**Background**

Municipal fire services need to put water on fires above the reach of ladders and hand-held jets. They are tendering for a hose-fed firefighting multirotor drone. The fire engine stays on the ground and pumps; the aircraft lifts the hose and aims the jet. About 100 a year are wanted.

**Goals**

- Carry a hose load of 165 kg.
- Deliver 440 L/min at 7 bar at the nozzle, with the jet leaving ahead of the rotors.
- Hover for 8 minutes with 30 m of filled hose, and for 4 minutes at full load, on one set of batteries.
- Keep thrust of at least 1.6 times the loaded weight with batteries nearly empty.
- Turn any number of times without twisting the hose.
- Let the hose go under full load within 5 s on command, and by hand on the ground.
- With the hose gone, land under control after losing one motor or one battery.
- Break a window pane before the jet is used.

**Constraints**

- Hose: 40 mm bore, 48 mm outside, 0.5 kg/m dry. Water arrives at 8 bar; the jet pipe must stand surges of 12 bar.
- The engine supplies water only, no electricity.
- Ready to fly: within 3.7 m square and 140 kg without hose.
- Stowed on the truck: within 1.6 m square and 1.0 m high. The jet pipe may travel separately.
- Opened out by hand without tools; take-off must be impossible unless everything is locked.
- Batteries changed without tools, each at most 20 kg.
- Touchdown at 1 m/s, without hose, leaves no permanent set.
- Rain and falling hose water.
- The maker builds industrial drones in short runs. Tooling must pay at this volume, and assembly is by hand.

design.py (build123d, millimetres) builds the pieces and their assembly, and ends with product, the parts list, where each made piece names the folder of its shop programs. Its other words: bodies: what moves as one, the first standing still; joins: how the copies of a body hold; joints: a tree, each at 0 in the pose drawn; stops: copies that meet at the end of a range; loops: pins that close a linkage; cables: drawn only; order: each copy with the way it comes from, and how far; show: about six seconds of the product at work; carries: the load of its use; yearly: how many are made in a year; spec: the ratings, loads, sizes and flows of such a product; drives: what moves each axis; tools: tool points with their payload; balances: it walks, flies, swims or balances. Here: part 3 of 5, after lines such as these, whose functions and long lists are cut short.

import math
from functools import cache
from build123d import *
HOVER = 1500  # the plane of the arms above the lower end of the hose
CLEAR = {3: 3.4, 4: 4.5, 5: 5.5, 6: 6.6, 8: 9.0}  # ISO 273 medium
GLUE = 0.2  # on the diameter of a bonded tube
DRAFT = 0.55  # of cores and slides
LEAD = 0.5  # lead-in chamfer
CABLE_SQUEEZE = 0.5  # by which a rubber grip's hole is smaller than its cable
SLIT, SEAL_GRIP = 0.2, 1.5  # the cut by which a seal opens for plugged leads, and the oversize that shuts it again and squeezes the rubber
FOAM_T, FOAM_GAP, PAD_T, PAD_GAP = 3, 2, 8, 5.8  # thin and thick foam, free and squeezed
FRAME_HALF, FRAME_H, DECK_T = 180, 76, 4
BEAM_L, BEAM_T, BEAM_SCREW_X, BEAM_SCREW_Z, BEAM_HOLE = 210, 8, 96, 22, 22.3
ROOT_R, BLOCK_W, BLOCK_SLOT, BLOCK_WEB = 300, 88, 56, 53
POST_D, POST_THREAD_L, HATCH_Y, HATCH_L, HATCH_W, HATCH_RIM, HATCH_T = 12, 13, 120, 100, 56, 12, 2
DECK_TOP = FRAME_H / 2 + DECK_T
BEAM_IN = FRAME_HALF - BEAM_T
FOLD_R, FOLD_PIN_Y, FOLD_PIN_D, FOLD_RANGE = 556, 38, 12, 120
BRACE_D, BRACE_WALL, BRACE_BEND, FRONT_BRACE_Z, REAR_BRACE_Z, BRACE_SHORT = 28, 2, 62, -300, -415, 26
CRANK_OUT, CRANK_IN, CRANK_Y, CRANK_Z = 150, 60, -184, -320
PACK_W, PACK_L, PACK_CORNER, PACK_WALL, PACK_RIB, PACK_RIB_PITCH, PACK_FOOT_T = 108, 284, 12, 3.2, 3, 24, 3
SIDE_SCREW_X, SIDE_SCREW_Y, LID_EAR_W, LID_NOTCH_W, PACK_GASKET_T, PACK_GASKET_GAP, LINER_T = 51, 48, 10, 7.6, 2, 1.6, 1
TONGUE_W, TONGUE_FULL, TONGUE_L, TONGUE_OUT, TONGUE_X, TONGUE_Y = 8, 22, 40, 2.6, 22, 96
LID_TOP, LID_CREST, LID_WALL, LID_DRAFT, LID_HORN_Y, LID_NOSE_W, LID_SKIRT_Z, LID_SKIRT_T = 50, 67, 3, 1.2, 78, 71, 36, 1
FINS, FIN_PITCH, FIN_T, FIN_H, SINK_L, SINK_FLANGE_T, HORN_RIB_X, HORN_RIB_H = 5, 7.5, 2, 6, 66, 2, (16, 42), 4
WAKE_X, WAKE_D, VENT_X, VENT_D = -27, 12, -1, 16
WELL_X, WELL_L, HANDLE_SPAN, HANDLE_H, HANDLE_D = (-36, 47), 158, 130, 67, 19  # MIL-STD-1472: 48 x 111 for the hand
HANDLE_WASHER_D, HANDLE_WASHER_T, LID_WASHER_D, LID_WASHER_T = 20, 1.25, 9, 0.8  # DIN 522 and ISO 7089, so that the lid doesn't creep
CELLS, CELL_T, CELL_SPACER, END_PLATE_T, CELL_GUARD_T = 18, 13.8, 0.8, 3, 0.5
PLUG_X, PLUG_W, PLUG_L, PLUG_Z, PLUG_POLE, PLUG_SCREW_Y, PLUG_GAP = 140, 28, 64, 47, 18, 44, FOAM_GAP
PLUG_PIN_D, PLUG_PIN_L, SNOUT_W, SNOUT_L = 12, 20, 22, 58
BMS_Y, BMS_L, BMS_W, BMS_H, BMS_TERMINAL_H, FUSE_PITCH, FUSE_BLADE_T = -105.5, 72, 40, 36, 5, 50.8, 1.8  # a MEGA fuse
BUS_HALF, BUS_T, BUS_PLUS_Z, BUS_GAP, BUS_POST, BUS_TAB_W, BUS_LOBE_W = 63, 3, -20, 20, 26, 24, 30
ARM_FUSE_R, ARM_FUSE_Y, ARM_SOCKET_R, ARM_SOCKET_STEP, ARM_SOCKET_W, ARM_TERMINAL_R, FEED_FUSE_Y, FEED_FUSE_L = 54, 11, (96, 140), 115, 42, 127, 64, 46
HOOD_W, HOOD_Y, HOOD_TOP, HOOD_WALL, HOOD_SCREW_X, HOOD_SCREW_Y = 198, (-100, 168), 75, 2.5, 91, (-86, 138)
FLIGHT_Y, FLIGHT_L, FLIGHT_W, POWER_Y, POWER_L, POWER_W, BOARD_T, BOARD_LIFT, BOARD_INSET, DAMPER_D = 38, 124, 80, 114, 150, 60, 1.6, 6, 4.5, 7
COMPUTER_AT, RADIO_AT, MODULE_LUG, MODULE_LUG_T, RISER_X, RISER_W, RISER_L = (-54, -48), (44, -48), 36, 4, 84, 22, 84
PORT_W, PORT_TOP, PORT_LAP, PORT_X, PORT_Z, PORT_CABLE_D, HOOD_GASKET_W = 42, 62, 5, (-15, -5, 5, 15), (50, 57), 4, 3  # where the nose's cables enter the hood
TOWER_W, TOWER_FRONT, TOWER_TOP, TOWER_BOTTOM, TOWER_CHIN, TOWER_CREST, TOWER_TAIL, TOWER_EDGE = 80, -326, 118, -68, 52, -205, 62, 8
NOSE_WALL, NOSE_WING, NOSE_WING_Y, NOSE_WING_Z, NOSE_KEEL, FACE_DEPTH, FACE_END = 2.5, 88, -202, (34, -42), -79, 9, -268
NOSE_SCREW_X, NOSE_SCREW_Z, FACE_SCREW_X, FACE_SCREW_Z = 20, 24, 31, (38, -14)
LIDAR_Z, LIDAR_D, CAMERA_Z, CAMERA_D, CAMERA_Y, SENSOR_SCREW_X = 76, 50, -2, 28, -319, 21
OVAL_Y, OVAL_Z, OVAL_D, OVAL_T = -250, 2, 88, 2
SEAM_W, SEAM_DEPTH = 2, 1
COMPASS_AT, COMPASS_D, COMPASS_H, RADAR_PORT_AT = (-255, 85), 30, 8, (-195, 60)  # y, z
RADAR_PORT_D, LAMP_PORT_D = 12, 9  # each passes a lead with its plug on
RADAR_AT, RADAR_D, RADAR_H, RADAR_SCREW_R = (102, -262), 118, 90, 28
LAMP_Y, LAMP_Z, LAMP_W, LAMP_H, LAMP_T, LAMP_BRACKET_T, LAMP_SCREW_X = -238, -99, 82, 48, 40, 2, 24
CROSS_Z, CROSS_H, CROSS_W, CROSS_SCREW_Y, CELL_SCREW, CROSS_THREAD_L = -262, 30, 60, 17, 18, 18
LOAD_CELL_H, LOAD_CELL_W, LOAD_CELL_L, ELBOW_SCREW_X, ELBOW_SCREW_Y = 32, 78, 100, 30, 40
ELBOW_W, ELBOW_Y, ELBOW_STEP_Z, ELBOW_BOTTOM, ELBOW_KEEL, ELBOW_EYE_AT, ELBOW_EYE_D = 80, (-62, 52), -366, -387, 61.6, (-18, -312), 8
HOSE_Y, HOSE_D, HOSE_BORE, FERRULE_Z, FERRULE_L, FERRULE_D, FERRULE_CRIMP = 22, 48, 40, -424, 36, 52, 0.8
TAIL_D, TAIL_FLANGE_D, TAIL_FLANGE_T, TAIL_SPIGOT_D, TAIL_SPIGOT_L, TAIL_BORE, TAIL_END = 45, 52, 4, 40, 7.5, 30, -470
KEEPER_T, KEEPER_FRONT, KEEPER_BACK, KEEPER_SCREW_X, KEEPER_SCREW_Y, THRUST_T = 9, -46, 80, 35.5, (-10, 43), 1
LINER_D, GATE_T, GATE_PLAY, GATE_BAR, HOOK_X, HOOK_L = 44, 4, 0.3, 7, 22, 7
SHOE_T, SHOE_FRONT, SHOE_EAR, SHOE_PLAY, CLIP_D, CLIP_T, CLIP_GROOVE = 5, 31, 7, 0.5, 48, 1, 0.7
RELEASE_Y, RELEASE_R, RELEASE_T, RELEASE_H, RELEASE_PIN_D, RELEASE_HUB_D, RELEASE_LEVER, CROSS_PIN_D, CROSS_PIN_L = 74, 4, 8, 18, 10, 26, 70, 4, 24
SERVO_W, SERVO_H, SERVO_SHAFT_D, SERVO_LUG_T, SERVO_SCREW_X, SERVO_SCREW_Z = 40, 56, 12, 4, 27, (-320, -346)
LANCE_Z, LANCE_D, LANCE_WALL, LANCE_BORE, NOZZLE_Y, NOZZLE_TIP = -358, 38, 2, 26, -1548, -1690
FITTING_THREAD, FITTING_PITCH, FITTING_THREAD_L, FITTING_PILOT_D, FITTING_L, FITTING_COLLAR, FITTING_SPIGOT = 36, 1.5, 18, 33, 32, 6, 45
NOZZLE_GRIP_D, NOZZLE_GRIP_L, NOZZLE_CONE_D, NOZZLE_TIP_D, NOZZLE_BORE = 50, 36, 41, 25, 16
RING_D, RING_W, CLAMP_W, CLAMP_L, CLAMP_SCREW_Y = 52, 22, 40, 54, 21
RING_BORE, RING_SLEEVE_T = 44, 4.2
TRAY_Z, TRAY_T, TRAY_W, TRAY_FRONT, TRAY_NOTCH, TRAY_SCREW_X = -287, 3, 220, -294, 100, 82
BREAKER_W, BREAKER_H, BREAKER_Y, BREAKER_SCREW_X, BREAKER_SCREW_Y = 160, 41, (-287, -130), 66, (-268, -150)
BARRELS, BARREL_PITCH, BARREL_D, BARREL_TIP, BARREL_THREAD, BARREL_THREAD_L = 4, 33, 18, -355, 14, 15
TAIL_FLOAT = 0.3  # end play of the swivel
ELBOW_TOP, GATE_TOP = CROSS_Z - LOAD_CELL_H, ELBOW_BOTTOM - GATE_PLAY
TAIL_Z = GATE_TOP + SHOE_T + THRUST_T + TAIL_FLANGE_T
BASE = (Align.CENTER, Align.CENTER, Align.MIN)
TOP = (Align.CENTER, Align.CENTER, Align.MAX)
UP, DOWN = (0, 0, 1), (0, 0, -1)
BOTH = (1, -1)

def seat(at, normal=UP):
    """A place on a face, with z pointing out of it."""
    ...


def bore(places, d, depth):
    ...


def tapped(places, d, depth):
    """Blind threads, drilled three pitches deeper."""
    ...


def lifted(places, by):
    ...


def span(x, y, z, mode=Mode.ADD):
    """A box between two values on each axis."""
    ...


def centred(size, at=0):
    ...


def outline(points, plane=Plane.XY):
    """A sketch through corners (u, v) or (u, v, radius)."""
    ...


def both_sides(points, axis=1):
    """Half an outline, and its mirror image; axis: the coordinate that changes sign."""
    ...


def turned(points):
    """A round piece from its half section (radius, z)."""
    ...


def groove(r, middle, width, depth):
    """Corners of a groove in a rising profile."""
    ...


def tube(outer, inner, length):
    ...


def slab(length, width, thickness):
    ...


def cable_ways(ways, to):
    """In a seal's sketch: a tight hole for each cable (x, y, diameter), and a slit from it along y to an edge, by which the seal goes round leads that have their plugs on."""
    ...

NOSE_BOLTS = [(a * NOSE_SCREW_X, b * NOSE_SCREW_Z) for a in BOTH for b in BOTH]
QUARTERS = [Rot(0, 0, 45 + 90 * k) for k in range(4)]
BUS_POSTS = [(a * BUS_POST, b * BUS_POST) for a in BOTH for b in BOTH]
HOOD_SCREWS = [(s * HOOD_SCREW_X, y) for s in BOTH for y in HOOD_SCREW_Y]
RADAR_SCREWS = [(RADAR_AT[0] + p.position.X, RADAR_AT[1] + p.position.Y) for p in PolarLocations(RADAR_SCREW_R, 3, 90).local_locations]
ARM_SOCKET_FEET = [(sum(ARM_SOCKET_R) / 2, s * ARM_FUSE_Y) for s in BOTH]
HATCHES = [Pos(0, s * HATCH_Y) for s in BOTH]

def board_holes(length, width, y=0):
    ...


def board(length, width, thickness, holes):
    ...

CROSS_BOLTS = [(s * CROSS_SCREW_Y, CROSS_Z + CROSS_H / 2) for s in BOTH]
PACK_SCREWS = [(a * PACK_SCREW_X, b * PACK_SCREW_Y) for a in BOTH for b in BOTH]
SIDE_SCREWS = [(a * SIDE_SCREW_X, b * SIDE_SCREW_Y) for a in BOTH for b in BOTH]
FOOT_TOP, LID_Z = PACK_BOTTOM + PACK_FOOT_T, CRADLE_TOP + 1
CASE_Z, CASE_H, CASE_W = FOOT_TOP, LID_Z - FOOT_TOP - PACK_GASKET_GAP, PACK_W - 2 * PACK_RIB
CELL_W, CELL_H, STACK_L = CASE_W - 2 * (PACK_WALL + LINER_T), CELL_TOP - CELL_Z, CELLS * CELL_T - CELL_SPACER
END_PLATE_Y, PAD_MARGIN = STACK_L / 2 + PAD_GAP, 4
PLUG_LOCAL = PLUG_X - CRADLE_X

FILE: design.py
def make_pack_foot():
    """Bonded all round to the case, so that the two are one tight tub; the cells and their pads load the bond with 0.3 MPa."""
    with BuildPart() as piece:
        with BuildSketch():
            RectangleRounded(CASE_W, PACK_L, PACK_CORNER)
        extrude(amount=PACK_FOOT_T)
        with Locations(*[seat((x, y, 0), DOWN) for x, y in PACK_SCREWS]):
            CounterSinkHole(CLEAR[4] / 2, 4.5, counter_sink_angle=90)
    return piece.part


HANDLE_FEET = [(0, s * HANDLE_SPAN / 2) for s in BOTH]
WELL_Z = LID_Z + LID_WALL
LID_NOSE_END = PLUG_LOCAL - PLUG_W / 2
NOTCH_X, SINK_W = SIDE_SCREW_X - LID_NOTCH_W / 2, (FINS - 1) * FIN_PITCH + FIN_T
WAKE_SEAT, VENT_SEAT = (Pos(x, -BMS_Y, LID_CREST) for x in (WAKE_X, VENT_X))


def drafted(x, y, z, corner, mode=Mode.ADD):
    """A block of the lid that narrows upward from its plan, or a pocket that widens."""
    with BuildPart() as block:
        with BuildSketch(Plane.XY.offset(z[0])):
            with Locations((sum(x) / 2, sum(y) / 2)):
                RectangleRounded(abs(x[1] - x[0]), abs(y[1] - y[0]), corner)
        extrude(amount=z[1] - z[0], taper=LID_DRAFT if mode == Mode.ADD else -LID_DRAFT)
    add(block.part, mode=mode)


def lid_body(inset):
    with BuildPart() as body:
        drafted(centred(CASE_W - 2 * inset), centred(PACK_L - 2 * inset), (LID_Z, LID_TOP - inset), PACK_CORNER - inset)
        if not inset:
            drafted((-CASE_W / 2 + 2 * LID_SKIRT_T, CASE_W / 2 + LID_SKIRT_T), centred(PACK_L + 2 * LID_SKIRT_T), (LID_Z, LID_SKIRT_Z), PACK_CORNER + LID_SKIRT_T)
        for s in BOTH:
            drafted(centred(CASE_W - 8 - 2 * inset), (s * (LID_HORN_Y + inset), s * (PACK_L / 2 - 5 - inset)), (LID_TOP - 2 * LID_WALL, LID_CREST - inset), 8 - inset)
        drafted((-CASE_W / 2 + LID_WALL + 1.5 if inset else LID_NOSE_END - 5, 0), centred(LID_NOSE_W - 2 * inset), (PLUG_Z - 2 - inset / 2, LID_CREST - inset), 4.5 - inset)
        drafted((WELL_X[0] - inset, WELL_X[1] + inset), centred(WELL_L + 2 * inset), (WELL_Z - inset, LID_CREST + 1), 6 + inset, Mode.SUBTRACT)
        for x, y in PACK_SCREWS:
            a, b = math.copysign(1, x), math.copysign(1, y)
            drafted((x - a * (5 + inset), 2 * x), (y - b * (5 + inset), 2 * y), (WELL_Z - inset, LID_CREST + 1), 4 + inset, Mode.SUBTRACT)
        for x, y in SIDE_SCREWS:  # the outboard notches open into the well, and drain it
            drafted((WELL_X[1] - 2 * LID_WALL if x > 0 else inset - NOTCH_X, 2 * x), centred(LID_NOTCH_W + 2 * inset, y), (WELL_Z - inset, LID_CREST + 1), 2 + inset, Mode.SUBTRACT)
    return body.part


def lid_slide():
    """The passage through the lid's nose, the notch for the plug, and the room under the nose."""
    length, rise = -LID_NOSE_END - CASE_W / 2 + 5, math.tan(math.radians(DRAFT))
    with BuildPart() as room:
        for high, z, reach in ((15.2, LID_CREST - LID_WALL - 7.35, length), (15, PLUG_Z + 2, PLUG_W + 0.2)):
            with BuildSketch(Plane.YZ.offset(LID_NOSE_END)):
                with Locations((0, z)):
                    Rectangle(PLUG_L + 0.8, high)
            extrude(amount=reach, taper=DRAFT)
        wall = -CASE_W / 2 + (PLUG_Z - LID_Z) * math.tan(math.radians(LID_DRAFT))
        extrude(outline([(LID_NOSE_END, PLUG_Z), (wall, PLUG_Z - (wall - LID_NOSE_END) * rise), (-CASE_W / 2 - 0.01, LID_Z), (LID_NOSE_END, LID_Z)], Plane.XZ), LID_NOSE_W / 2 + 0.01, both=True)
    return room.part


TONGUES = [Rot(0, 0, a) * place for a in (0, 180) for s in BOTH for place in (Pos(PACK_W / 2, s * TONGUE_Y, LID_Z), Rot(0, 0, 90) * Pos(PACK_L / 2, s * TONGUE_X, LID_Z))]


def lid_tongue():
    """Hangs from the lid beside the case, and ends in a wedge; x points outward."""
    root = ((0, -4.5, TONGUE_OUT, 0), (LID_WALL, -4.5, TONGUE_OUT - 0.05, 0.2))
    blade = ((0, 0.1, TONGUE_OUT, 0), (-TONGUE_FULL, 0.35, TONGUE_OUT - 0.25, 0.5), (-TONGUE_L, 0.55, TONGUE_OUT / 2 + 0.1, 1))
    with BuildPart() as tongue:
        for rows in (root, blade):
            loft([outline(both_sides([(inner, (TONGUE_W - less) / 2), (outer, (TONGUE_W - less) / 2)]), Plane.XY.offset(z)) for z, inner, outer, less in rows], ruled=True)
    return tongue.part


def make_pack_lid():
    """Two horns guard the handle in its well: one holds the heat sink, the ribbed one the wake button and the vent. A nose reaches over the deck with the plug.

    Eight tongues centre the pack in the cradle's mouth before the pins meet the socket.
    """
    with BuildPart() as piece:
        add(lid_body(0))
        with Locations(*TONGUES):
            add(lid_tongue())
        for x, y in SIDE_SCREWS:
            drafted(centred(LID_NOTCH_W, x), centred(LID_EAR_W, y), (LID_Z, WELL_Z), 1.5)
        for k in range(FINS):
            drafted(HORN_RIB_X, centred(FIN_T, (k - (FINS - 1) / 2) * FIN_PITCH - BMS_Y), (LID_CREST, LID_CREST + HORN_RIB_H), 0.6)
        split(bisect_by=Plane.YZ.offset(LID_NOSE_END))
        add([lid_body(LID_WALL), lid_slide()], mode=Mode.SUBTRACT)
        for points, d in ((PACK_SCREWS, CLEAR[4]), (SIDE_SCREWS, CLEAR[3]), (HANDLE_FEET, CLEAR[6])):
            bore([Pos(x, y, WELL_Z) for x, y in points], d, LID_WALL)
        drafted(centred(SINK_L + 0.4), centred(SINK_W + 0.4, BMS_Y), (LID_CREST - LID_WALL, LID_CREST), 0.2, Mode.SUBTRACT)
        for place, d in ((WAKE_SEAT, WAKE_D), (VENT_SEAT, VENT_D)):
            bore([place], d + 0.2, LID_WALL)
    return piece.part


def make_pack_sink():
    """Bonded in the horn's window, with its fins in the downwash. The main switch lies on its underside, and its 40 W warm it by 26 K in a flight."""
    with BuildPart() as piece:
        Box(BMS_L + 4, BMS_W + 2, SINK_FLANGE_T, align=TOP)
        Box(SINK_L, SINK_W, LID_WALL, align=BASE)
        with GridLocations(0, FIN_PITCH, 1, FINS):
            Box(SINK_L, FIN_T, LID_WALL + FIN_H, align=BASE)
    return piece.part


def panel_unit(d, high, deep):
    """A round unit with a sealing head and a threaded neck"""
    return turned([(0, -deep), (d / 2, -deep), (d / 2, 0), (d / 2 + 2.5, 0), (d / 2 + 2.5, high - 1), (d / 2 + 1.5, high), (0, high)])


def panel_nut(d):
    with BuildPart() as piece:
        with BuildSketch():
            RegularPolygon(d / 2 + 1.5, 6, major_radius=False)
            Circle(d / 2, mode=Mode.SUBTRACT)
        extrude(amount=-3)
    return piece.part


def make_pack_handle():
    half, top = HANDLE_SPAN / 2, HANDLE_H - HANDLE_D / 2
    with BuildPart() as piece:
        with BuildLine() as path:
            FilletPolyline((0, half, 0), (0, half, top), (0, -half, top), (0, -half, 0), radius=HANDLE_D)
        with BuildSketch():
            with Locations((0, half)):
                Circle(HANDLE_D / 2)
        sweep(path=path.wire())
        bore([seat((0, s * half, 0), DOWN) for s in BOTH], 6, 15)
    return piece.part


def make_cells():
    """Eighteen pouch cells face to face"""
    with BuildPart() as piece:
        Box(CELL_W - 4, STACK_L - 1, CELL_H - 2, align=BASE)
        with GridLocations(0, CELL_T, 1, CELLS):
            Box(CELL_W, CELL_T - CELL_SPACER, CELL_H, align=BASE)
    return piece.part


def make_cell_pad():
    return slab(CELL_W - PAD_MARGIN, STACK_L - PAD_MARGIN, FOAM_T)


def make_cell_liner():
    """Injected between the cells' edges and the ribbed wall, which then sheds 12 W/K in the downwash

    A whole flight at full payload warms the cells by 28 to 37 K, and the pack calls the landing at 55 C. On the charger's fan it cools with a time constant of 17 minutes.
    """
    return slab(STACK_L + 2 * LINER_T, CELL_H + 2 * LINER_T, LINER_T)


def make_end_pad():
    """Presses on the whole face of the end cell, and gives as the cells swell"""
    return slab(CELL_W - PAD_MARGIN, CELL_H - PAD_MARGIN, PAD_T)


def make_end_plate():
    return slab(CELL_W - PAD_MARGIN / 2, CELL_H, END_PLATE_T)


def make_cell_guard():
    """Lies on the pouches, and keeps the handle's screws off them"""
    return slab(-2 * WELL_X[0], WELL_L, CELL_GUARD_T)


def make_top_pad():
    """Holds the cells down under the floor of the lid's well"""
    with BuildPart() as piece:
        Box(-2 * WELL_X[0], WELL_L, PAD_T, align=BASE)
        bore([Pos(x, y, PAD_T) for x, y in HANDLE_FEET], HANDLE_WASHER_D + 1, PAD_T)
    return piece.part


FUSE_ENDS = [(s * FUSE_PITCH / 2, 0) for s in BOTH]
FUSE_PLACE = Pos(0, 0, BMS_H + BMS_TERMINAL_H)
FUSE_TERMINALS = [FUSE_PLACE * Pos(x, y) for x, y in FUSE_ENDS]


def make_pack_controller():
    """Hangs on its heat sink in one of the lid's horns, clear of the cells"""
    with BuildPart() as piece:
        Box(BMS_L, BMS_W, BMS_H, align=BASE)
        with Locations(*FUSE_TERMINALS):
            Cylinder(8, BMS_TERMINAL_H, align=TOP)
        bore(FUSE_TERMINALS, 8, 12)
    return piece.part


def make_fuse():
    with BuildPart() as piece:
        span(centred(68.6), centred(16.2), (0, FUSE_BLADE_T))
        span(centred(29.2), centred(19), centred(10.7, FUSE_BLADE_T / 2))
        bore([Pos(x, y, FUSE_BLADE_T) for x, y in FUSE_ENDS], 8.7, FUSE_BLADE_T)
    return piece.part


def make_pack_plug():
    r = PLUG_PIN_D / 2
    with BuildPart() as piece:
        Box(PLUG_W, PLUG_L, LID_CREST - LID_WALL - PLUG_Z, align=BASE)
        with GridLocations(0, 2 * PLUG_POLE, 1, 2):
            add(turned([(0, 0), (r, 0), (r, r - PLUG_PIN_L), (r / 2, -PLUG_PIN_L), (0, -PLUG_PIN_L)]))
    return piece.part


BUS_MINUS_Z = BUS_PLUS_Z + BUS_T + BUS_GAP
SOCKET_FOOT, SNOUT_TOP, SOCKET_THREADS = PLUG_Z - 25, PLUG_Z - PLUG_GAP - FRAME_H / 2, [Pos(0, s * PLUG_SCREW_Y) for s in BOTH]
SOCKET_POSTS = [seat((0, s * PLUG_POLE, z + BUS_T - FRAME_H / 2), DOWN) for s, z in ((-1, BUS_PLUS_Z), (1, BUS_MINUS_Z))]


def make_pack_socket():
    """Two posts stand on the busbars' tabs. Its flange seals against the underside of the upper deck, at z = 0, so that the deck lifts off over its snout."""
    top, foot = SNOUT_TOP, SOCKET_FOOT - FRAME_H / 2
    with BuildPart() as piece:
        Box(PLUG_W + 6, 2 * PLUG_SCREW_Y + 12, 6, align=TOP)
        span(centred(PLUG_W), centred(PLUG_L), (foot, 0))
        with BuildSketch():
            RectangleRounded(SNOUT_W, SNOUT_L, 2)
        extrude(amount=top)
        for post in SOCKET_POSTS:
            with Locations(post):
                Cylinder(8, foot - post.position.Z, align=TOP)
        with Locations(*[Pos(0, s * PLUG_POLE, top) for s in BOTH]):
            CounterSinkHole(PLUG_PIN_D / 2, PLUG_PIN_D / 2 + 2, PLUG_PIN_L, 60)
        bore(SOCKET_POSTS, 8, 12)
        bore(SOCKET_THREADS, 4, 6)
    return piece.part


def make_socket_gasket():
    """Lies on the snout, round both bores; the pack's weight presses the plug on it"""
    with BuildPart() as piece:
        with BuildSketch():
            RectangleRounded(SNOUT_W, SNOUT_L, 2)
            with GridLocations(0, 2 * PLUG_POLE, 1, 2):
                Circle(PLUG_PIN_D / 2 + 1, mode=Mode.SUBTRACT)
        extrude(amount=FOAM_T)
    return piece.part


# Power and avionics

FUSE_BOLTS, FUSE_SEATS = ([(r, s * ARM_FUSE_Y) for s in BOTH] for r in (ARM_FUSE_R, ARM_FUSE_R + FUSE_PITCH))
ARM_SOCKET_LOW, ARM_SOCKET_HIGH = BUS_PLUS_Z + BUS_T + FRAME_H / 2, BUS_MINUS_Z + FRAME_H / 2
ARM_TERMINALS = [Pos(*at, ARM_SOCKET_LOW) for at in FUSE_SEATS] + [Pos(ARM_TERMINAL_R, 0, ARM_SOCKET_HIGH)]
ARM_SOCKET_THREADS = [seat((*at, 0), DOWN) for at in ARM_SOCKET_FEET]
FEED_FUSE_W, FEED_FUSE_H = 16, 14


def busbar(side, post_d):
    """A copper plate with an edge toward each arm, and a tab toward each pack's socket. It is coated with epoxy, except where it is bolted."""
    tabs = [(s * PLUG_X, s * side * PLUG_POLE) for s in BOTH]
    with BuildSketch() as plan:
        RectangleRounded(2 * BUS_HALF, 2 * BUS_HALF, 25, rotation=45)
        for x, y in tabs:
            SlotCenterPoint((x * 0.65, y), (x, y), BUS_TAB_W)
        if side > 0:
            for angle in (45, 135):
                SlotCenterToCenter(2 * ARM_TERMINAL_R, BUS_LOBE_W, rotation=angle)
        for points, d in ((BUS_POSTS, post_d), (tabs, CLEAR[8]), ([(0, 0)], POST_D + 16)):
            with Locations(*points):
                Circle(d / 2, mode=Mode.SUBTRACT)
    return plan.sketch


def make_plus_busbar():
    """Every branch leaves it through a fuse."""
    with BuildPart() as piece:
        extrude(busbar(-1, CLEAR[5]), BUS_T)
        bore([quarter * Pos(*at, BUS_T) for quarter in QUARTERS for at in FUSE_BOLTS], CLEAR[8], BUS_T)
        bore([Pos(0, FEED_FUSE_Y, BUS_T)], CLEAR[5], BUS_T)
    return piece.part


def make_minus_busbar():
    with BuildPart() as piece:
        extrude(busbar(1, 13), BUS_T)
        bore([quarter * Pos(ARM_TERMINAL_R, 0, BUS_T) for quarter in QUARTERS], CLEAR[8], BUS_T)
    return piece.part


def make_insulator():
    high = BUS_PLUS_Z + FRAME_H / 2
    with BuildPart() as piece:
        Cylinder(9, high, align=BASE)
        bore([Pos(0, 0, high), seat((0, 0, 0), DOWN)], 5, 7)
    return piece.part


def make_arm_socket():
    """Takes four single plugs from an arm's two controllers, which pass the root's bore one by one. It stands on the lower deck, with two terminals for their fuses and one for the minus busbar."""
    with BuildPart() as piece:
        span(ARM_SOCKET_R, centred(ARM_SOCKET_W), (0, ARM_SOCKET_LOW))
        span((ARM_SOCKET_STEP, ARM_SOCKET_R[1]), centred(ARM_SOCKET_W), (0, ARM_SOCKET_HIGH))
        bore(ARM_TERMINALS, 8, 12)
        bore(ARM_SOCKET_THREADS, 5, 8)
    return piece.part


def make_feed_fuse():
    """A holder that is bolted on the plus busbar; the origin is its terminal."""
    with BuildPart() as piece:
        span(centred(FEED_FUSE_W), (-FEED_FUSE_W / 2, FEED_FUSE_L - FEED_FUSE_W / 2), (0, FEED_FUSE_H))
        bore([seat((0, 0, 0), DOWN)], 5, 7)
    return piece.part


def make_flight_board():
    return board(FLIGHT_L, FLIGHT_W, BOARD_T, board_holes(FLIGHT_L, FLIGHT_W))


def make_power_board():
    return board(POWER_L, POWER_W, BOARD_T, board_holes(POWER_L, POWER_W))


def make_standoff():
    with BuildPart() as piece:
        with BuildSketch():
            RegularPolygon(2.75, 6, major_radius=False)
        extrude(amount=BOARD_LIFT)
        Cylinder(1.5, 4, align=TOP)
        bore([Pos(0, 0, BOARD_LIFT)], 3, 5)
    return piece.part


def make_damper():
    """Four of them tune the flight board to 15 Hz, well under the rotors' 28 and 55."""
    with BuildPart() as piece:
        Cylinder(DAMPER_D / 2, BOARD_LIFT, align=BASE)
        Cylinder(1.5, 4, align=TOP)
        bore([Pos(0, 0, BOARD_LIFT)], 3, 5)
    return piece.part


def module(width, high):
    """A boxed electronic unit with two lugs."""
    with BuildPart() as piece:
        Box(width, 60, high, align=BASE)
        Box(16, 2 * MODULE_LUG + 10, MODULE_LUG_T, align=BASE)
        bore([Pos(0, s * MODULE_LUG, MODULE_LUG_T) for s in BOTH], CLEAR[4], MODULE_LUG_T)
    return piece.part


def hood_plan(inset):
    with BuildSketch() as plan:
        with Locations((0, sum(HOOD_Y) / 2)):
            RectangleRounded(HOOD_W - 2 * inset, HOOD_Y[1] - HOOD_Y[0] - 2 * inset, 16 - inset)
    return plan.sketch


def hood_body(inset):
    with BuildPart() as body:
        extrude(Pos(0, 0, HOOD_RIM) * hood_plan(inset), HOOD_TOP - HOOD_RIM - inset)
        fillet(body.edges().group_by(Axis.Z)[-1], 7 - inset)
    return body.part


HOOD_RIM, PORT_SILL, NOSE_TAIL_Y = DECK_TOP + FOAM_GAP, DECK_TOP + FOAM_T, HOOD_Y[0] - FOAM_GAP
PORT_HOLES = [(x, z) for z in PORT_Z for x in PORT_X]


def make_hood():
    """Its four feet stand on the deck, and its rim on a gasket. It lifts off over the seal of the nose's cables."""
    with BuildPart() as piece:
        add(hood_body(0))
        add(hood_body(HOOD_WALL), mode=Mode.SUBTRACT)
        with Locations(*[(x, y, HOOD_RIM) for x, y in HOOD_SCREWS]):
            Cylinder(6, HOOD_TOP - HOOD_RIM - 1, align=BASE)
            Cylinder(4.5, FOAM_GAP, align=TOP)
        tops = [Pos(x, y, HOOD_TOP) for x, y in HOOD_SCREWS]
        bore(tops, 8.4, HOOD_TOP - DECK_TOP - 4)
        bore(tops, CLEAR[4], HOOD_TOP)
        span(centred(PORT_W), centred(4 * HOOD_WALL, HOOD_Y[0]), (DECK_TOP, PORT_TOP), Mode.SUBTRACT)
    return piece.part


def make_hood_gasket():
    with BuildPart() as piece:
        with BuildSketch():
            add(hood_plan(0))
            add(hood_plan(HOOD_GASKET_W), mode=Mode.SUBTRACT)
        extrude(amount=FOAM_T)
    return piece.part


def make_port_seal():
    """Squeezed between the nose's tail and the hood, round the notch; the plugs of the nose's eight cables are pushed through its slits. y is up"""
    with BuildPart() as piece:
        with BuildSketch():
            with Locations((0, PORT_SILL)):
                Rectangle(PORT_W + 2 * PORT_LAP, PORT_TOP + PORT_LAP - PORT_SILL, align=(Align.CENTER, Align.MIN))
            cable_ways([(x, z, PORT_CABLE_D) for x, z in PORT_HOLES], DECK_TOP)
        extrude(amount=-FOAM_T)
    return piece.part


def make_radar_grommet():
    """Goes round the radar's lead once its plug is through the nose's wall"""
    r, way = RADAR_PORT_D / 2 + 0.1, (PORT_CABLE_D - CABLE_SQUEEZE) / 2
    with BuildPart() as piece:
        add(turned([(way, 2), (r + 2, 2), (r + 2, 0), (r, 0), (r, -NOSE_WALL - 1), (way, -NOSE_WALL - 1)]))
        Box(RADAR_PORT_D, SLIT, RADAR_PORT_D, align=(Align.MIN, Align.CENTER, Align.CENTER), mode=Mode.SUBTRACT)
    return piece.part


def make_gnss_antenna():
    return turned([(0, -8), (6, -8), (6, 0), (10, 0), (10, 14), (20, 20), (20, 44), (14, 50), (0, 50)])


def make_link_antenna():
    return turned([(0, -BEAM_T), (2.5, -BEAM_T), (2.5, 0), (6, 0), (6, 20), (4, 24), (4, 95), (2, 98), (0, 98)])


def make_stop_button():
    return turned([(0, -40), (10, -40), (10, -18), (11, -18), (11, 0), (14, 0), (14, 14), (10, 14), (10, 4), (8.5, 4), (8.5, 11), (0, 12)])


def make_stop_button_nut():
    with BuildPart() as piece:
        with BuildSketch():
            RegularPolygon(13.5, 6, major_radius=False)
            Circle(11, mode=Mode.SUBTRACT)
        extrude(amount=-5)
    return piece.part


# Nose

def tower_side(inset):
    """The tower seen from the side, before the frame's room is taken from it."""
    tail = HOOD_Y[0]
    side = outline([(TOWER_FRONT, TOWER_BOTTOM, TOWER_CHIN), (TOWER_FRONT, TOWER_TOP - 3, 12), (TOWER_CREST, TOWER_TOP + 2, 50), (tail - 35, TOWER_TAIL + 14, 40),
                    (tail + 30, TOWER_TAIL, 12), (tail + 30, TOWER_BOTTOM, 12)])
    return Plane.YZ * (Face(side.outer_wire().offset_2d(-inset)) if inset else side)


def nose_body(inset):
    top, low = NOSE_WING_Z
    wing = outline(both_sides([(TOWER_W / 2 - 10, top + 12, 14), (NOSE_WING, top - 4, 14), (NOSE_WING, low, 14), (TOWER_W / 2 + 4, NOSE_KEEL, 14)], 0))
    with BuildPart() as wings:
        extrude(Plane.XZ.offset(-NOSE_WING_Y - inset) * (Face(wing.outer_wire().offset_2d(-inset)) if inset else wing), -FRAME_HALF - NOSE_WING_Y - 2 * inset, dir=(0, 1, 0))
        fillet(wings.edges().group_by(Axis.Y)[0], 12 - inset)
    with BuildPart() as body:
        extrude(tower_side(inset), TOWER_W / 2 - inset, both=True)
        fillet(body.edges().group_by(Axis.X)[0] + body.edges().group_by(Axis.X)[-1], TOWER_EDGE - inset)
        span(centred(2 * TOWER_W), (-FRAME_HALF - inset, 0), (2 * TOWER_BOTTOM, DECK_TOP + inset), Mode.SUBTRACT)
        span(centred(2 * TOWER_W), (NOSE_TAIL_Y - inset, 0), (0, TOWER_TOP), Mode.SUBTRACT)
        add(wings.part)
    return body.part


FACE_SCREWS = [seat((s * FACE_SCREW_X, TOWER_FRONT + 3, z), (0, -1, 0)) for s in BOTH for z in FACE_SCREW_Z]
SENSOR_SCREWS = [seat((s * SENSOR_SCREW_X, TOWER_FRONT, z), (0, -1, 0)) for s in BOTH for z in (LIDAR_Z + s * SENSOR_SCREW_X, CAMERA_Z)]
LAMP_SCREWS = [seat((s * LAMP_SCREW_X, LAMP_Y, TOWER_BOTTOM), DOWN) for s in BOTH]
RADAR_PORT = seat((TOWER_W / 2, *RADAR_PORT_AT), (1, 0, 0))
CHIN_WINDOW = Pos(0, TOWER_FRONT + TOWER_CHIN, TOWER_BOTTOM + TOWER_CHIN) * Rot(135, 0, 0) * Pos(0, 0, TOWER_CHIN)


@cache
def hollow_nose():
    with BuildPart() as piece:
        add(nose_body(0))
        add(nose_body(NOSE_WALL), mode=Mode.SUBTRACT)
        with Locations(*lifted(FACE_SCREWS, 1.5)):
            Cylinder(4.5, 22.5, align=TOP)
        for s in BOTH:
            for z in FACE_SCREW_Z:
                span((s * FACE_SCREW_X, s * (TOWER_W / 2 - 1)), (TOWER_FRONT + FACE_DEPTH, TOWER_FRONT + 24), centred(6, z))
    return piece.part


def face_room(grow=0):
    """What the dark face takes of the nose: the front, and the chin."""
    depth, end = FACE_DEPTH + grow, FACE_END + grow
    with BuildPart() as room:
        extrude(outline([(TOWER_FRONT - 1, TOWER_TOP + 9), (TOWER_FRONT + depth, TOWER_TOP + 9), (TOWER_FRONT + depth, TOWER_BOTTOM + depth, TOWER_CHIN - depth),
                         (end, TOWER_BOTTOM + depth), (end, TOWER_BOTTOM - 1), (TOWER_FRONT - 1, TOWER_BOTTOM - 1)], Plane.YZ), TOWER_W, both=True)
    return room.part


def face_seam():
    """The groove round the face."""
    with BuildPart() as skin:
        add(face_room(SEAM_W))
        add(nose_body(SEAM_DEPTH), mode=Mode.SUBTRACT)
    return skin.part


def make_nose():
    """The sensor tower and its wings."""
    with BuildPart() as piece:
        add(hollow_nose())
        add(face_room(), mode=Mode.SUBTRACT)
        add(face_seam(), mode=Mode.SUBTRACT)
        sides = [seat((s * TOWER_W / 2, OVAL_Y, OVAL_Z), (s, 0, 0)) for s in BOTH]
        with Locations(*lifted(sides, -1)):
            Cylinder(OVAL_D / 2 + 3, OVAL_T + 1.5, align=TOP)
        bore(sides, OVAL_D + 0.4, OVAL_T)
        bore(sides, OVAL_D - 10, 3 * OVAL_T)
        with Locations(*lifted(LAMP_SCREWS, -1)):
            Cylinder(5, 14, align=TOP)
        bore(LAMP_SCREWS, 3.3, 15)
        bore([seat((0, LAMP_Y, TOWER_BOTTOM), DOWN)], LAMP_PORT_D, 2 * NOSE_WALL)
        bore(FACE_SCREWS, 2.3, 21)
        bore([seat((x, -FRAME_HALF, z), (0, 1, 0)) for x, z in NOSE_BOLTS], CLEAR[5], NOSE_WALL)
        with BuildSketch(Plane.XZ.offset(-NOSE_TAIL_Y)):
            with Locations((0, sum(PORT_Z) / 2)):
                RectangleRounded(PORT_W - 4, PORT_Z[1] - PORT_Z[0] + PORT_CABLE_D + 2, 2)
        extrude(amount=NOSE_WALL, mode=Mode.SUBTRACT)
        bore([RADAR_PORT], RADAR_PORT_D, NOSE_WALL)
    return piece.part


def make_nose_face():
    with BuildPart() as piece:
        add(hollow_nose())
        add(face_room(), mode=Mode.INTERSECT)
        for z, d in ((LIDAR_Z, LIDAR_D), (CAMERA_Z, CAMERA_D)):
            window = seat((0, TOWER_FRONT, z), (0, -1, 0))
            with Locations(window):
                Cone(d / 2 + 1.8, d / 2 + 1.4, 1.5, align=BASE)
            bore(lifted([window], 2), d + 0.6, 2 * NOSE_WALL)
        bore(lifted(FACE_SCREWS, 3), 6.2, 3)
        bore(FACE_SCREWS + SENSOR_SCREWS, CLEAR[3], FACE_DEPTH)
        bore(lifted([CHIN_WINDOW], 1), 14.4, 3 * NOSE_WALL)
    return piece.part


def make_side_window():
    with BuildPart() as piece:
        Cylinder(OVAL_D / 2, OVAL_T, align=TOP)
    return piece.part


def make_lidar():
    """z = 0 lies behind the face, and z looks ahead."""
    r = LIDAR_D / 2
    with BuildPart() as piece:
        Box(LIDAR_D + 2, LIDAR_D + 2, 38, align=TOP)
        add(turned([(0, 0), (r, 0), (r, r + 2, r - 4), (0, r + 2)]))
        bore([Pos(s * SENSOR_SCREW_X, s * SENSOR_SCREW_X, 0) for s in BOTH], 3, 7)
    return piece.part


CAMERA_DEPTH = CAMERA_Y - TOWER_FRONT - NOSE_WALL


def make_camera_case():
    """The origin is the ball's centre; z looks ahead."""
    with BuildPart() as piece:
        span(centred(2 * SENSOR_SCREW_X + 6), centred(CAMERA_D + 6), (CAMERA_DEPTH, -CAMERA_D / 2 - 8))
        Sphere(CAMERA_D / 2 + 0.4, mode=Mode.SUBTRACT)
        Cylinder(2.53, CAMERA_D + 7, rotation=(0, 90, 0), mode=Mode.SUBTRACT)
        bore([Pos(s * SENSOR_SCREW_X, 0, CAMERA_DEPTH) for s in BOTH], 3, 7)
    return piece.part


def make_camera_ball():
    with BuildPart() as piece:
        Sphere(CAMERA_D / 2)
        Cylinder(2.5, CAMERA_D + 6.8, rotation=(0, 90, 0))
        bore([Pos(0, 0, CAMERA_D / 2)], 12, 3)
    return piece.part


def make_ground_camera():
    return turned([(0, 0), (7, 0), (7, -14), (0, -14)])


def make_compass():
    return turned([(0, 0), (COMPASS_D / 2, 0), (COMPASS_D / 2, COMPASS_H), (0, COMPASS_H)])


def make_radar():
    """Hangs under the deck's lobe."""
    r = RADAR_D / 2
    with BuildPart() as piece:
        add(turned([(0, 0), (r, 0, 6), (r, -RADAR_H, 12), (0, -RADAR_H)]))
        bore([Pos(x - RADAR_AT[0], y - RADAR_AT[1], 0) for x, y in RADAR_SCREWS], 4, 9)
    return piece.part


def make_lamp():
    """Two rows of reflectors look along -y."""
    with BuildPart() as piece:
        with BuildSketch(Plane.XZ):
            RectangleRounded(LAMP_W, LAMP_H, 7)
        extrude(amount=LAMP_T / 2, both=True)
        with Locations(Plane.XZ.offset(LAMP_T / 2)):
            with GridLocations(15, 20, 5, 2):
                Cone(3, 6.5, 5, align=TOP, mode=Mode.SUBTRACT)
        bore([seat((s * LAMP_W / 2, 0, 0), (s, 0, 0)) for s in BOTH], 5, 9)
    return piece.part


LAMP_DROP, LAMP_STRAP = TOWER_BOTTOM - LAMP_Z, 24

def make_lamp_bracket():
    t, inner, low = LAMP_BRACKET_T, LAMP_W / 2, -LAMP_DROP - LAMP_STRAP / 2
    with BuildPart() as piece:
        extrude(outline(both_sides([(inner + t, 0, 2 * t), (inner + t, low), (inner, low), (inner, -t, t)], 0), Plane.XZ), LAMP_STRAP / 2, both=True)
        bore([seat((LAMP_W, 0, -LAMP_DROP), (1, 0, 0))], CLEAR[5], 2 * LAMP_W)
        bore([Pos(x, 0, 0) for x in (-LAMP_SCREW_X, LAMP_SCREW_X)], CLEAR[4], t)
        bore([Pos(0, 0, 0)], LAMP_PORT_D, t)
    return piece.part


# Water path

CELL_BOLTS = [(a * CELL_SCREW, b * CELL_SCREW) for a in BOTH for b in BOTH]
ELBOW_BOLTS = [(a * ELBOW_SCREW_X, b * ELBOW_SCREW_Y) for a in BOTH for b in BOTH]
KEEPER_BOLTS = [(s * KEEPER_SCREW_X, y) for s in BOTH for y in KEEPER_SCREW_Y]
BREAKER_BOLTS = [(s * BREAKER_SCREW_X, y) for s in BOTH for y in BREAKER_SCREW_Y]
CLAMP_BOLTS = [(0, s * CLAMP_SCREW_Y) for s in BOTH]
CROSS_THREADS = [seat((s * FRAME_HALF, y, CROSS_H / 2), (s, 0, 0)) for y, z in CROSS_BOLTS for s in BOTH]
TRAY_THREADS = [seat((s * TRAY_SCREW_X, -CROSS_W / 2, CROSS_H / 2), (0, -1, 0)) for s in BOTH]
SERVO_THREADS = [seat((s * SERVO_SCREW_X, ELBOW_Y[1], z), (0, 1, 0)) for s in BOTH for z in SERVO_SCREW_Z]
FLANGE_ROOM_D, FLANGE_ROOM_H, LINER_L = TAIL_FLANGE_D + 1, TAIL_Z + TAIL_FLOAT - ELBOW_BOTTOM, TAIL_SPIGOT_L + 0.5
SHOE_HALF, GATE_STROKE = TAIL_FLANGE_D / 2, 2 * RELEASE_R


def make_cross_beam():
    """Spans between the hangers and carries the hose's pull."""
    with BuildPart() as piece:
        Box(2 * FRAME_HALF, CROSS_W, CROSS_H, align=BASE)
        with BuildSketch(Plane.XY.offset(CROSS_H)):
            with GridLocations(TRAY_SCREW_X + 28, 0, 2, 1):
                RectangleRounded(40, CROSS_W - 8, 8)
            with GridLocations(2 * TRAY_SCREW_X + 78, 0, 2, 1):
                RectangleRounded(64, CROSS_W - 8, 8)
        extrude(amount=4 - CROSS_H, mode=Mode.SUBTRACT)
        tops = [Pos(x, y, CROSS_H) for x, y in CELL_BOLTS]
        bore(tops, CLEAR[8], CROSS_H)
        bore(tops, 14, CROSS_H / 2)
        tapped(CROSS_THREADS, 8, CROSS_THREAD_L)
        tapped(TRAY_THREADS, 6, 12)
    return piece.part


def make_load_cell():
    """z = 0 lies under the cross beam."""
    with BuildPart() as piece:
        with BuildSketch():
            RectangleRounded(LOAD_CELL_W, LOAD_CELL_L, 5)
        extrude(amount=-LOAD_CELL_H)
        bore([Pos(x, y, 0) for x, y in CELL_BOLTS], 8, 18)
        tops = [Pos(x, y, 0) for x, y in ELBOW_BOLTS]
        bore(tops, CLEAR[6], LOAD_CELL_H)
        bore(tops, 11, LOAD_CELL_H - 13)
    return piece.part


def fitting_socket():
    """The room for a lance fitting's thread and sealed pilot, with a lead-in for the O-ring, going in from z = 0."""
    thread, core, pilot, run_out = FITTING_THREAD / 2, (FITTING_THREAD - FITTING_PITCH) / 2, FITTING_PILOT_D / 2, FITTING_THREAD_L + 2 * FITTING_PITCH
    return turned([(0, 0), (thread, 0), (thread, -FITTING_THREAD_L), (core, -FITTING_THREAD_L), (core, -run_out), (pilot, pilot - core - run_out), (pilot, -FITTING_L - 0.5),
                   (0, -FITTING_L - 0.5)])


def make_elbow():
    """Turns the water from the hose into the lance; z = 0 is its top."""
    lance, bottom = LANCE_Z - ELBOW_TOP, ELBOW_BOTTOM - ELBOW_TOP
    front, inlet = seat((0, ELBOW_Y[0], lance), (0, -1, 0)), seat((0, HOSE_Y, bottom), DOWN)
    with BuildPart() as piece:
        span(centred(ELBOW_W), ELBOW_Y, (0, ELBOW_STEP_Z - ELBOW_TOP))
        fillet(piece.edges().filter_by(Axis.Z), 6)
        span(centred(ELBOW_KEEL), ELBOW_Y, (0, bottom))
        with BuildSketch():
            with Locations((0, -4)):
                RectangleRounded(ELBOW_W - 10, 2 * ELBOW_SCREW_Y - 26, 10)
        extrude(amount=-38, mode=Mode.SUBTRACT)
        tapped([Pos(x, y, 0) for x, y in ELBOW_BOLTS], 6, 14)
        tapped([seat((x, y, ELBOW_STEP_Z - ELBOW_TOP), DOWN) for x, y in KEEPER_BOLTS], 5, 12)
        tapped([Pos(0, 0, -ELBOW_TOP) * place for place in SERVO_THREADS], 5, 10)
        bore([seat((ELBOW_W / 2, ELBOW_EYE_AT[0], ELBOW_EYE_AT[1] - ELBOW_TOP), (1, 0, 0))], ELBOW_EYE_D, ELBOW_W)
        with Locations(front):
            add(fitting_socket(), mode=Mode.SUBTRACT)
        bore([front], LANCE_BORE, HOSE_Y - ELBOW_Y[0])
        span(centred(ELBOW_W), (HOSE_Y - SHOE_FRONT - SHOE_PLAY, HOSE_Y + SHOE_HALF + 1.5 * SHOE_PLAY), (bottom, bottom + SHOE_T), Mode.SUBTRACT)
        bore([inlet], FLANGE_ROOM_D, FLANGE_ROOM_H)
        bore([inlet], LINER_D + 0.1, FLANGE_ROOM_H + LINER_L)
        bore([inlet], TAIL_BORE, lance - bottom + LANCE_BORE / 2 + 2)
    return piece.part


def make_liner():
    """The swivel's bearing and sealing face, so that the wet brass doesn't touch aluminium"""
    inner, outer = TAIL_SPIGOT_D / 2, LINER_D / 2
    return turned([(inner + 1, 0), (outer, 0), (outer, LINER_L - LEAD), (outer - LEAD, LINER_L), (inner, LINER_L), (inner, 1.5)])


def make_keeper():
    """The channel in which the gate slides; its cheeks stand on the elbow's steps. z = 0 is the elbow's underside."""
    with BuildPart() as piece:
        span(centred(ELBOW_W), (KEEPER_FRONT, KEEPER_BACK), (-KEEPER_T, ELBOW_STEP_Z - ELBOW_BOTTOM))
        fillet(piece.edges().filter_by(Axis.Z), 4)
        span(centred(2 * ELBOW_W), (ELBOW_Y[1], 2 * KEEPER_BACK), (-2 * GATE_PLAY, ELBOW_W), Mode.SUBTRACT)
        span(centred(ELBOW_KEEL + 0.4), centred(4 * ELBOW_W), (-GATE_PLAY - GATE_T, ELBOW_W), Mode.SUBTRACT)
        with BuildSketch():
            with Locations((0, HOSE_Y + (SHOE_HALF - SHOE_FRONT) / 2)):
                RectangleRounded(2 * SHOE_HALF + 2, SHOE_FRONT + SHOE_HALF + 4, 3.2)
        extrude(amount=-KEEPER_T, mode=Mode.SUBTRACT)
        bore([seat((x, y, -KEEPER_T), DOWN) for x, y in KEEPER_BOLTS], CLEAR[5], ELBOW_W)
    return piece.part


GATE_PIN_Y = RELEASE_Y - RELEASE_R


def make_hose_shoe():
    """Stays on the hose's tail, which turns on it. Its back and its two ears stand on the gate, on both sides of the hose's axis, and come free together"""
    neck, ear = HOOK_X - SHOE_PLAY, SHOE_EAR - SHOE_FRONT
    side = [(SHOE_HALF, -SHOE_FRONT, 2), (SHOE_HALF, ear, 0.6), (neck, ear, 1), (neck, ear + HOOK_L + 2.5, 2), (SHOE_HALF, -4, 5), (SHOE_HALF, SHOE_HALF, 2)]
    with BuildPart() as piece:
        extrude(outline(both_sides(side, 0)), SHOE_T)
        Hole(TAIL_D / 2 + 0.2)
    return piece.part


def make_gate():
    """A frame under the shoe. Drawn back by 8, its window matches the shoe: the hose drops, or another is pushed in

    It bears 1620 N of hose and 1005 N of water. With its dry-film lubricant it draws with 790 N, or 4 N m at the crank; worn bare, with friction of 0.3 and 0.4, with 1840 N or 9.2 N m.
    """
    half, side, shut = ELBOW_KEEL / 2, SHOE_HALF + SHOE_PLAY, HOSE_Y - GATE_STROKE
    front, hook, back = shut - SHOE_FRONT - 2 * SHOE_PLAY, shut + SHOE_EAR - SHOE_FRONT + 2 * SHOE_PLAY, shut + SHOE_HALF + 2 * SHOE_PLAY
    window = [(side, front, 2), (side, hook, 1), (HOOK_X, hook, 0.6), (HOOK_X, hook + HOOK_L - 1, 1), (side, hook + HOOK_L + 2, 2), (side, back, 2)]
    with BuildPart() as piece:
        with BuildSketch():
            add(outline(both_sides([(half, front - GATE_BAR, 3), (half, KEEPER_BACK + 1, 4)], 0)))
            add(outline(both_sides(window, 0)), mode=Mode.SUBTRACT)
            with Locations((0, HOSE_Y)):
                Circle(CLIP_D / 2 + SHOE_PLAY, mode=Mode.SUBTRACT)
            with Locations((RELEASE_R / 2, GATE_PIN_Y)):
                SlotCenterToCenter(RELEASE_R + 2, RELEASE_PIN_D + 0.2, mode=Mode.SUBTRACT)
        extrude(amount=GATE_T)
    return piece.part


CROSS_PIN = Rot(0, 0, 135) * seat((CROSS_PIN_L / 2, 0, RELEASE_H - RELEASE_T / 2), (1, 0, 0))


def make_release_crank():
    """Half a turn, by the servo or by its lever, opens the gate. Shut, the pin stands at dead centre, so that the gate can't creep"""
    with BuildPart() as piece:
        with BuildSketch() as plan:
            Circle(RELEASE_HUB_D / 2)
            SlotCenterPoint((RELEASE_LEVER / 2, 0), (RELEASE_LEVER, 0), RELEASE_T)
            fillet(plan.vertices().filter_by(lambda v: abs(math.hypot(v.X, v.Y) - RELEASE_HUB_D / 2) < 0.01 and v.X > 0), 3.2)
        extrude(amount=RELEASE_T)
        Cylinder(RELEASE_HUB_D / 2, RELEASE_H, align=BASE)
        bore([Pos(0, 0, RELEASE_H)], SERVO_SHAFT_D, RELEASE_T)
        bore([seat((0, -RELEASE_R, 0), DOWN)], RELEASE_PIN_D - 0.03, RELEASE_T)
        bore(lifted([CROSS_PIN], RELEASE_T), CROSS_PIN_D - 0.02, CROSS_PIN_L + 2 * RELEASE_T)
    return piece.part


SERVO_Z = sum(SERVO_SCREW_Z) / 2


def make_servo_case():
    """Hangs by its lugs on the elbow's back."""
    nose = ELBOW_BOTTOM + RELEASE_H + 1
    with BuildPart() as piece:
        span(centred(SERVO_W), (ELBOW_Y[1], ELBOW_Y[1] + SERVO_W), centred(SERVO_H, SERVO_Z))
        fillet(piece.edges().filter_by(Axis.Z).group_by(Axis.Y)[-1], 6)
        span(centred(2 * SERVO_SCREW_X + 12), (ELBOW_Y[1], ELBOW_Y[1] + SERVO_LUG_T), centred(SERVO_SCREW_Z[0] - SERVO_SCREW_Z[1] + 12, SERVO_Z))
        with Locations((0, RELEASE_Y, nose)):
            Cylinder(SERVO_SHAFT_D, SERVO_Z - nose, align=BASE)
        bore([seat((0, RELEASE_Y, nose), DOWN)], SERVO_SHAFT_D + 0.04, SERVO_H / 2)
        bore(lifted(SERVO_THREADS, SERVO_LUG_T), CLEAR[5], SERVO_LUG_T)
    return piece.part


def make_servo_shaft():
    with BuildPart() as piece:
        with Locations((0, 0, RELEASE_H - RELEASE_T)):
            Cylinder(SERVO_SHAFT_D / 2 - 0.02, RELEASE_T + 1 + SERVO_H / 2, align=BASE)
        bore([CROSS_PIN], CROSS_PIN_D, CROSS_PIN_L)
    return piece.part


SEAL_GROOVE, SEAL_DEPTH, TAIL_SEAL_Z, FITTING_SEAL_Z = 2.65, 1.6, 4.1, 26.5  # for O-rings of 2 mm cord
TAIL_LAND, TAIL_PLAY = 0.75, 0.3
CLIP_Z = -TAIL_FLANGE_T - THRUST_T - SHOE_T - TAIL_FLOAT - CLIP_T


def make_swivel_tail():
    """Plugs into the elbow's liner, and turns there on an O-ring; its ribbed tail takes a 40 mm hose. z = 0 is the flange's top.

    Only two narrow lands touch the liner. They measure 39.92 from corner to corner, less than its bore, so that under a slanting pull the tail rolls out and can't wedge.
    """
    r, spigot, hose, shoulder, end = TAIL_D / 2, (TAIL_SPIGOT_D - TAIL_PLAY) / 2, HOSE_BORE / 2, FERRULE_Z - TAIL_Z, TAIL_END - TAIL_Z
    (low, high), root = centred(SEAL_GROOVE + 2 * TAIL_LAND, TAIL_SEAL_Z), TAIL_SPIGOT_D / 2 - SEAL_DEPTH
    ribs = [p for k in (1, 2, 3) for p in groove(hose, end + 11 * k, 4, 1)]
    return turned([(TAIL_BORE / 2, end), (hose - 1.5, end), (hose, end + 4), *ribs, (hose, shoulder), (r, shoulder), *groove(r, shoulder + 15, 8, 2), *groove(r, CLIP_Z + CLIP_T / 2, CLIP_T + 0.1, CLIP_GROOVE),
                   (r, -TAIL_FLANGE_T), (TAIL_FLANGE_D / 2, -TAIL_FLANGE_T), (TAIL_FLANGE_D / 2, 0), (root, 0), (root, low), (spigot, low), *groove(spigot, TAIL_SEAL_Z, SEAL_GROOVE, spigot - root),
                   (spigot, high), (spigot - 1, TAIL_SPIGOT_L), (TAIL_BORE / 2, TAIL_SPIGOT_L)])


def make_shoe_clip():
    return tube(CLIP_D, TAIL_D - 2 * CLIP_GROOVE, CLIP_T)


def make_thrust_washer():
    return tube(TAIL_FLANGE_D, TAIL_D + 0.4, THRUST_T)


def ferrule(grip):
    """The ferrule with a given inner radius; its metal keeps its volume."""
    thick, thin = (round(math.sqrt(r ** 2 + grip ** 2 - (HOSE_D / 2 - FERRULE_CRIMP) ** 2), 2) for r in (FERRULE_D / 2, FERRULE_D / 2 - 1))
    return turned([(grip, -FERRULE_L), (thick - LEAD, -FERRULE_L), (thick, LEAD - FERRULE_L), (thick, -FERRULE_L / 2), (thin, 2 - FERRULE_L / 2), (thin, -LEAD), (thin - LEAD, 0), (grip, 0)])


def make_ferrule():
    """Crimped over the hose's end, where it squeezes the wall by a fifth."""
    return ferrule(HOSE_D / 2 - FERRULE_CRIMP)


def make_hose():
    """Only its top metre is drawn; it runs on to the fire engine's pump"""
    return tube(HOSE_D, HOSE_BORE, HOVER + FERRULE_Z)


LANCE_L = ELBOW_Y[0] - NOZZLE_Y - 2 * FITTING_COLLAR


def make_lance():
    return tube(LANCE_D, LANCE_D - 2 * LANCE_WALL, LANCE_L)


def make_lance_fitting():
    """One is bonded in each end of the lance; z = 0 is the collar's outer face, and the thread points up."""
    spigot, thread, pilot, low = (LANCE_D - 2 * LANCE_WALL - GLUE) / 2, FITTING_THREAD / 2, FITTING_PILOT_D / 2 - 0.04, -FITTING_COLLAR - FITTING_SPIGOT
    return turned([(LANCE_BORE / 2, low), (spigot - LEAD, low), (spigot, low + LEAD), (spigot, -FITTING_COLLAR), (LANCE_D / 2, -FITTING_COLLAR), (LANCE_D / 2, 0), (thread - 1.2, 0),
                   (thread - 1.2, 3.15), (thread, 3.15), (thread, FITTING_THREAD_L - 3.5), (pilot, FITTING_THREAD_L - 2), *groove(pilot, FITTING_SEAL_Z, SEAL_GROOVE, SEAL_DEPTH),
                   (pilot, FITTING_L - LEAD), (pilot - LEAD, FITTING_L), (LANCE_BORE / 2, FITTING_L)])


def make_nozzle():
    """A smooth-bore jet: 440 litres a minute at 7 bar."""
    length, grip = NOZZLE_Y - NOZZLE_TIP, NOZZLE_GRIP_D / 2
    with BuildPart() as piece:
        add(turned([(0, 0), (grip - 3, 0), (grip, -3), (grip, -22), (grip - 2, -24), (grip - 2, 4 - NOZZLE_GRIP_L), (NOZZLE_CONE_D / 2, -NOZZLE_GRIP_L),
                    (NOZZLE_TIP_D / 2, 1 - length), (NOZZLE_TIP_D / 2 - 1, -length), (0, -length)]))
        add(fitting_socket(), mode=Mode.SUBTRACT)
        add(turned([(0, 0), (LANCE_BORE / 2, 0), (LANCE_BORE / 2, -FITTING_L - 2), (NOZZLE_BORE / 2, -FITTING_L - 30), (NOZZLE_BORE / 2, -length), (0, -length)]), mode=Mode.SUBTRACT)
    return piece.part


def make_lance_ring():
    """Guides the lance, and is the lower half of a clamp on the front brace, whose axis is x."""
    drop = LANCE_Z - CRANK_Z
    with BuildPart() as piece:
        span(centred(CLAMP_W), centred(CLAMP_L), (-0.5, drop + LANCE_D / 2 + 1))
        with BuildSketch(Plane.XZ) as ring:
            with Locations((0, drop)):
                Circle(RING_D / 2)
            with Locations((0, drop / 2)):
                Rectangle(CLAMP_W, -drop - 2)
            fillet(ring.vertices().group_by(Axis.Y)[-2], 10)
        extrude(amount=RING_W / 2, both=True)
        bore([seat((0, -CLAMP_L, drop), (0, -1, 0))], RING_BORE, 2 * CLAMP_L)
        bore([seat((CLAMP_W, 0, 0), (1, 0, 0))], BRACE_D, 2 * CLAMP_W)
        bore([Pos(x, y, 0) for x, y in CLAMP_BOLTS], 5, -drop / 2)
    return piece.part


def make_ring_sleeve():
    """Sponge: it damps the lance, and lets it lie up to 2 off the ring's centre, so that the elbow alone locates it"""
    return tube(RING_BORE - 0.1, RING_BORE - 2 * RING_SLEEVE_T, RING_W)


def make_tray_post():
    """The upper half of that clamp; the tray lies on it."""
    high = TRAY_Z - CRANK_Z
    with BuildPart() as piece:
        span(centred(CLAMP_W), centred(CLAMP_L), (0.5, high))
        bore([seat((CLAMP_W, 0, 0), (1, 0, 0))], BRACE_D, 2 * CLAMP_W)
        bore([Pos(x, y, high) for x, y in CLAMP_BOLTS], CLEAR[5], high)
    return piece.part


TRAY_RISE, TRAY_NOTCH_L = CROSS_Z + CROSS_H - 3 - TRAY_Z, 42


def make_tray():
    """Carries the window breaker; the origin is under its two flanges, at the cross beam's face."""
    t, front = TRAY_T, TRAY_FRONT + CROSS_W / 2
    with BuildPart() as piece:
        extrude(outline([(front, 0), (0, 0, 2 * t), (0, TRAY_RISE), (-t, TRAY_RISE), (-t, t, t), (front, t)], Plane.YZ), TRAY_W / 2, both=True)
        fillet(piece.edges().filter_by(Axis.Z).group_by(Axis.Y)[0], 10)
        with BuildSketch():
            RectangleRounded(TRAY_NOTCH, 2 * TRAY_NOTCH_L, 6)
        extrude(amount=TRAY_RISE, mode=Mode.SUBTRACT)
        bore([Pos(x, y + CROSS_W / 2, t) for x, y in BREAKER_BOLTS] + [Pos(x, CRANK_Y + y + CROSS_W / 2, t) for x, y in CLAMP_BOLTS], CLEAR[5], t)
        bore([seat((s * TRAY_SCREW_X, 0, CROSS_Z + CROSS_H / 2 - TRAY_Z), (0, 1, 0)) for s in BOTH], CLEAR[6], t)
    return piece.part


BREAKER_FOOT, BREAKER_MOUTH = 4, 14
BARREL_SEATS = [seat((place.position.X, BREAKER_Y[0] + BREAKER_MOUTH, BREAKER_FOOT + BREAKER_H / 2), (0, -1, 0)) for place in GridLocations(BARREL_PITCH, 0, BARRELS, 1).local_locations]


def make_breaker_case():
    """z = 0 lies on the tray."""
    with BuildPart() as piece:
        span(centred(BREAKER_W), BREAKER_Y, (BREAKER_FOOT, BREAKER_FOOT + BREAKER_H))
        fillet(piece.edges().filter_by(Axis.Y), 3)
        for s in BOTH:
            span(centred(16, s * BREAKER_SCREW_X), BREAKER_Y, (0, BREAKER_FOOT))
        span(centred(BREAKER_W - 18), (BREAKER_Y[0], BREAKER_Y[0] + BREAKER_MOUTH), centred(BREAKER_H - 12, BREAKER_FOOT + BREAKER_H / 2), Mode.SUBTRACT)
        bore([seat((x, y, 0), DOWN) for x, y in BREAKER_BOLTS], 5, 9)
        bore(BARREL_SEATS, BARREL_THREAD, BARREL_THREAD_L + 3)
    return piece.part


def make_breaker_tube():
    r, thread, tip = BARREL_D / 2, BARREL_THREAD / 2, BREAKER_Y[0] + BREAKER_MOUTH - BARREL_TIP
    return turned([(0, -BARREL_THREAD_L), (thread, -BARREL_THREAD_L), (thread, 0), (r, 0), (r, tip), (r - 3, tip), (r - 3, tip - 20), (0, tip - 20)])


# Where everything sits

def across(frames, places):
    return [frame * place for frame in frames for place in places]


def outward(r):
    """On an arm: z along it, y up."""
    return Plane((r, 0, 0), x_dir=(0, 1, 0), z_dir=(1, 0, 0)).location


FLIP = Rot(180, 0, 0)
AIR = Pos(0, 0, HOVER)
ARMS = across([AIR], QUARTERS)
SIDES = [AIR, AIR * Rot(0, 0, 180)]  # left, right
BEAMS = [AIR * Rot(0, 0, 90 * k) * outward(BEAM_IN) for k in range(4)]  # left, rear, right, front
HANGERS = across(SIDES, [outward(FRAME_HALF)])
DECK = AIR * Pos(0, 0, DECK_TOP)
BELLY_HATCHES = across([AIR * Pos(0, 0, -DECK_TOP) * FLIP], HATCHES)
FOLDS = across(ARMS, [Pos(FOLD_R, 0, 0)])
ROOTS, BLOCKS = across(ARMS, [outward(ROOT_R)]), across(ARMS, [Pos(ROOT_R, 0, 0)])
FOLD_PINS = across(FOLDS, [Pos(0, FOLD_PIN_Y, 0)])
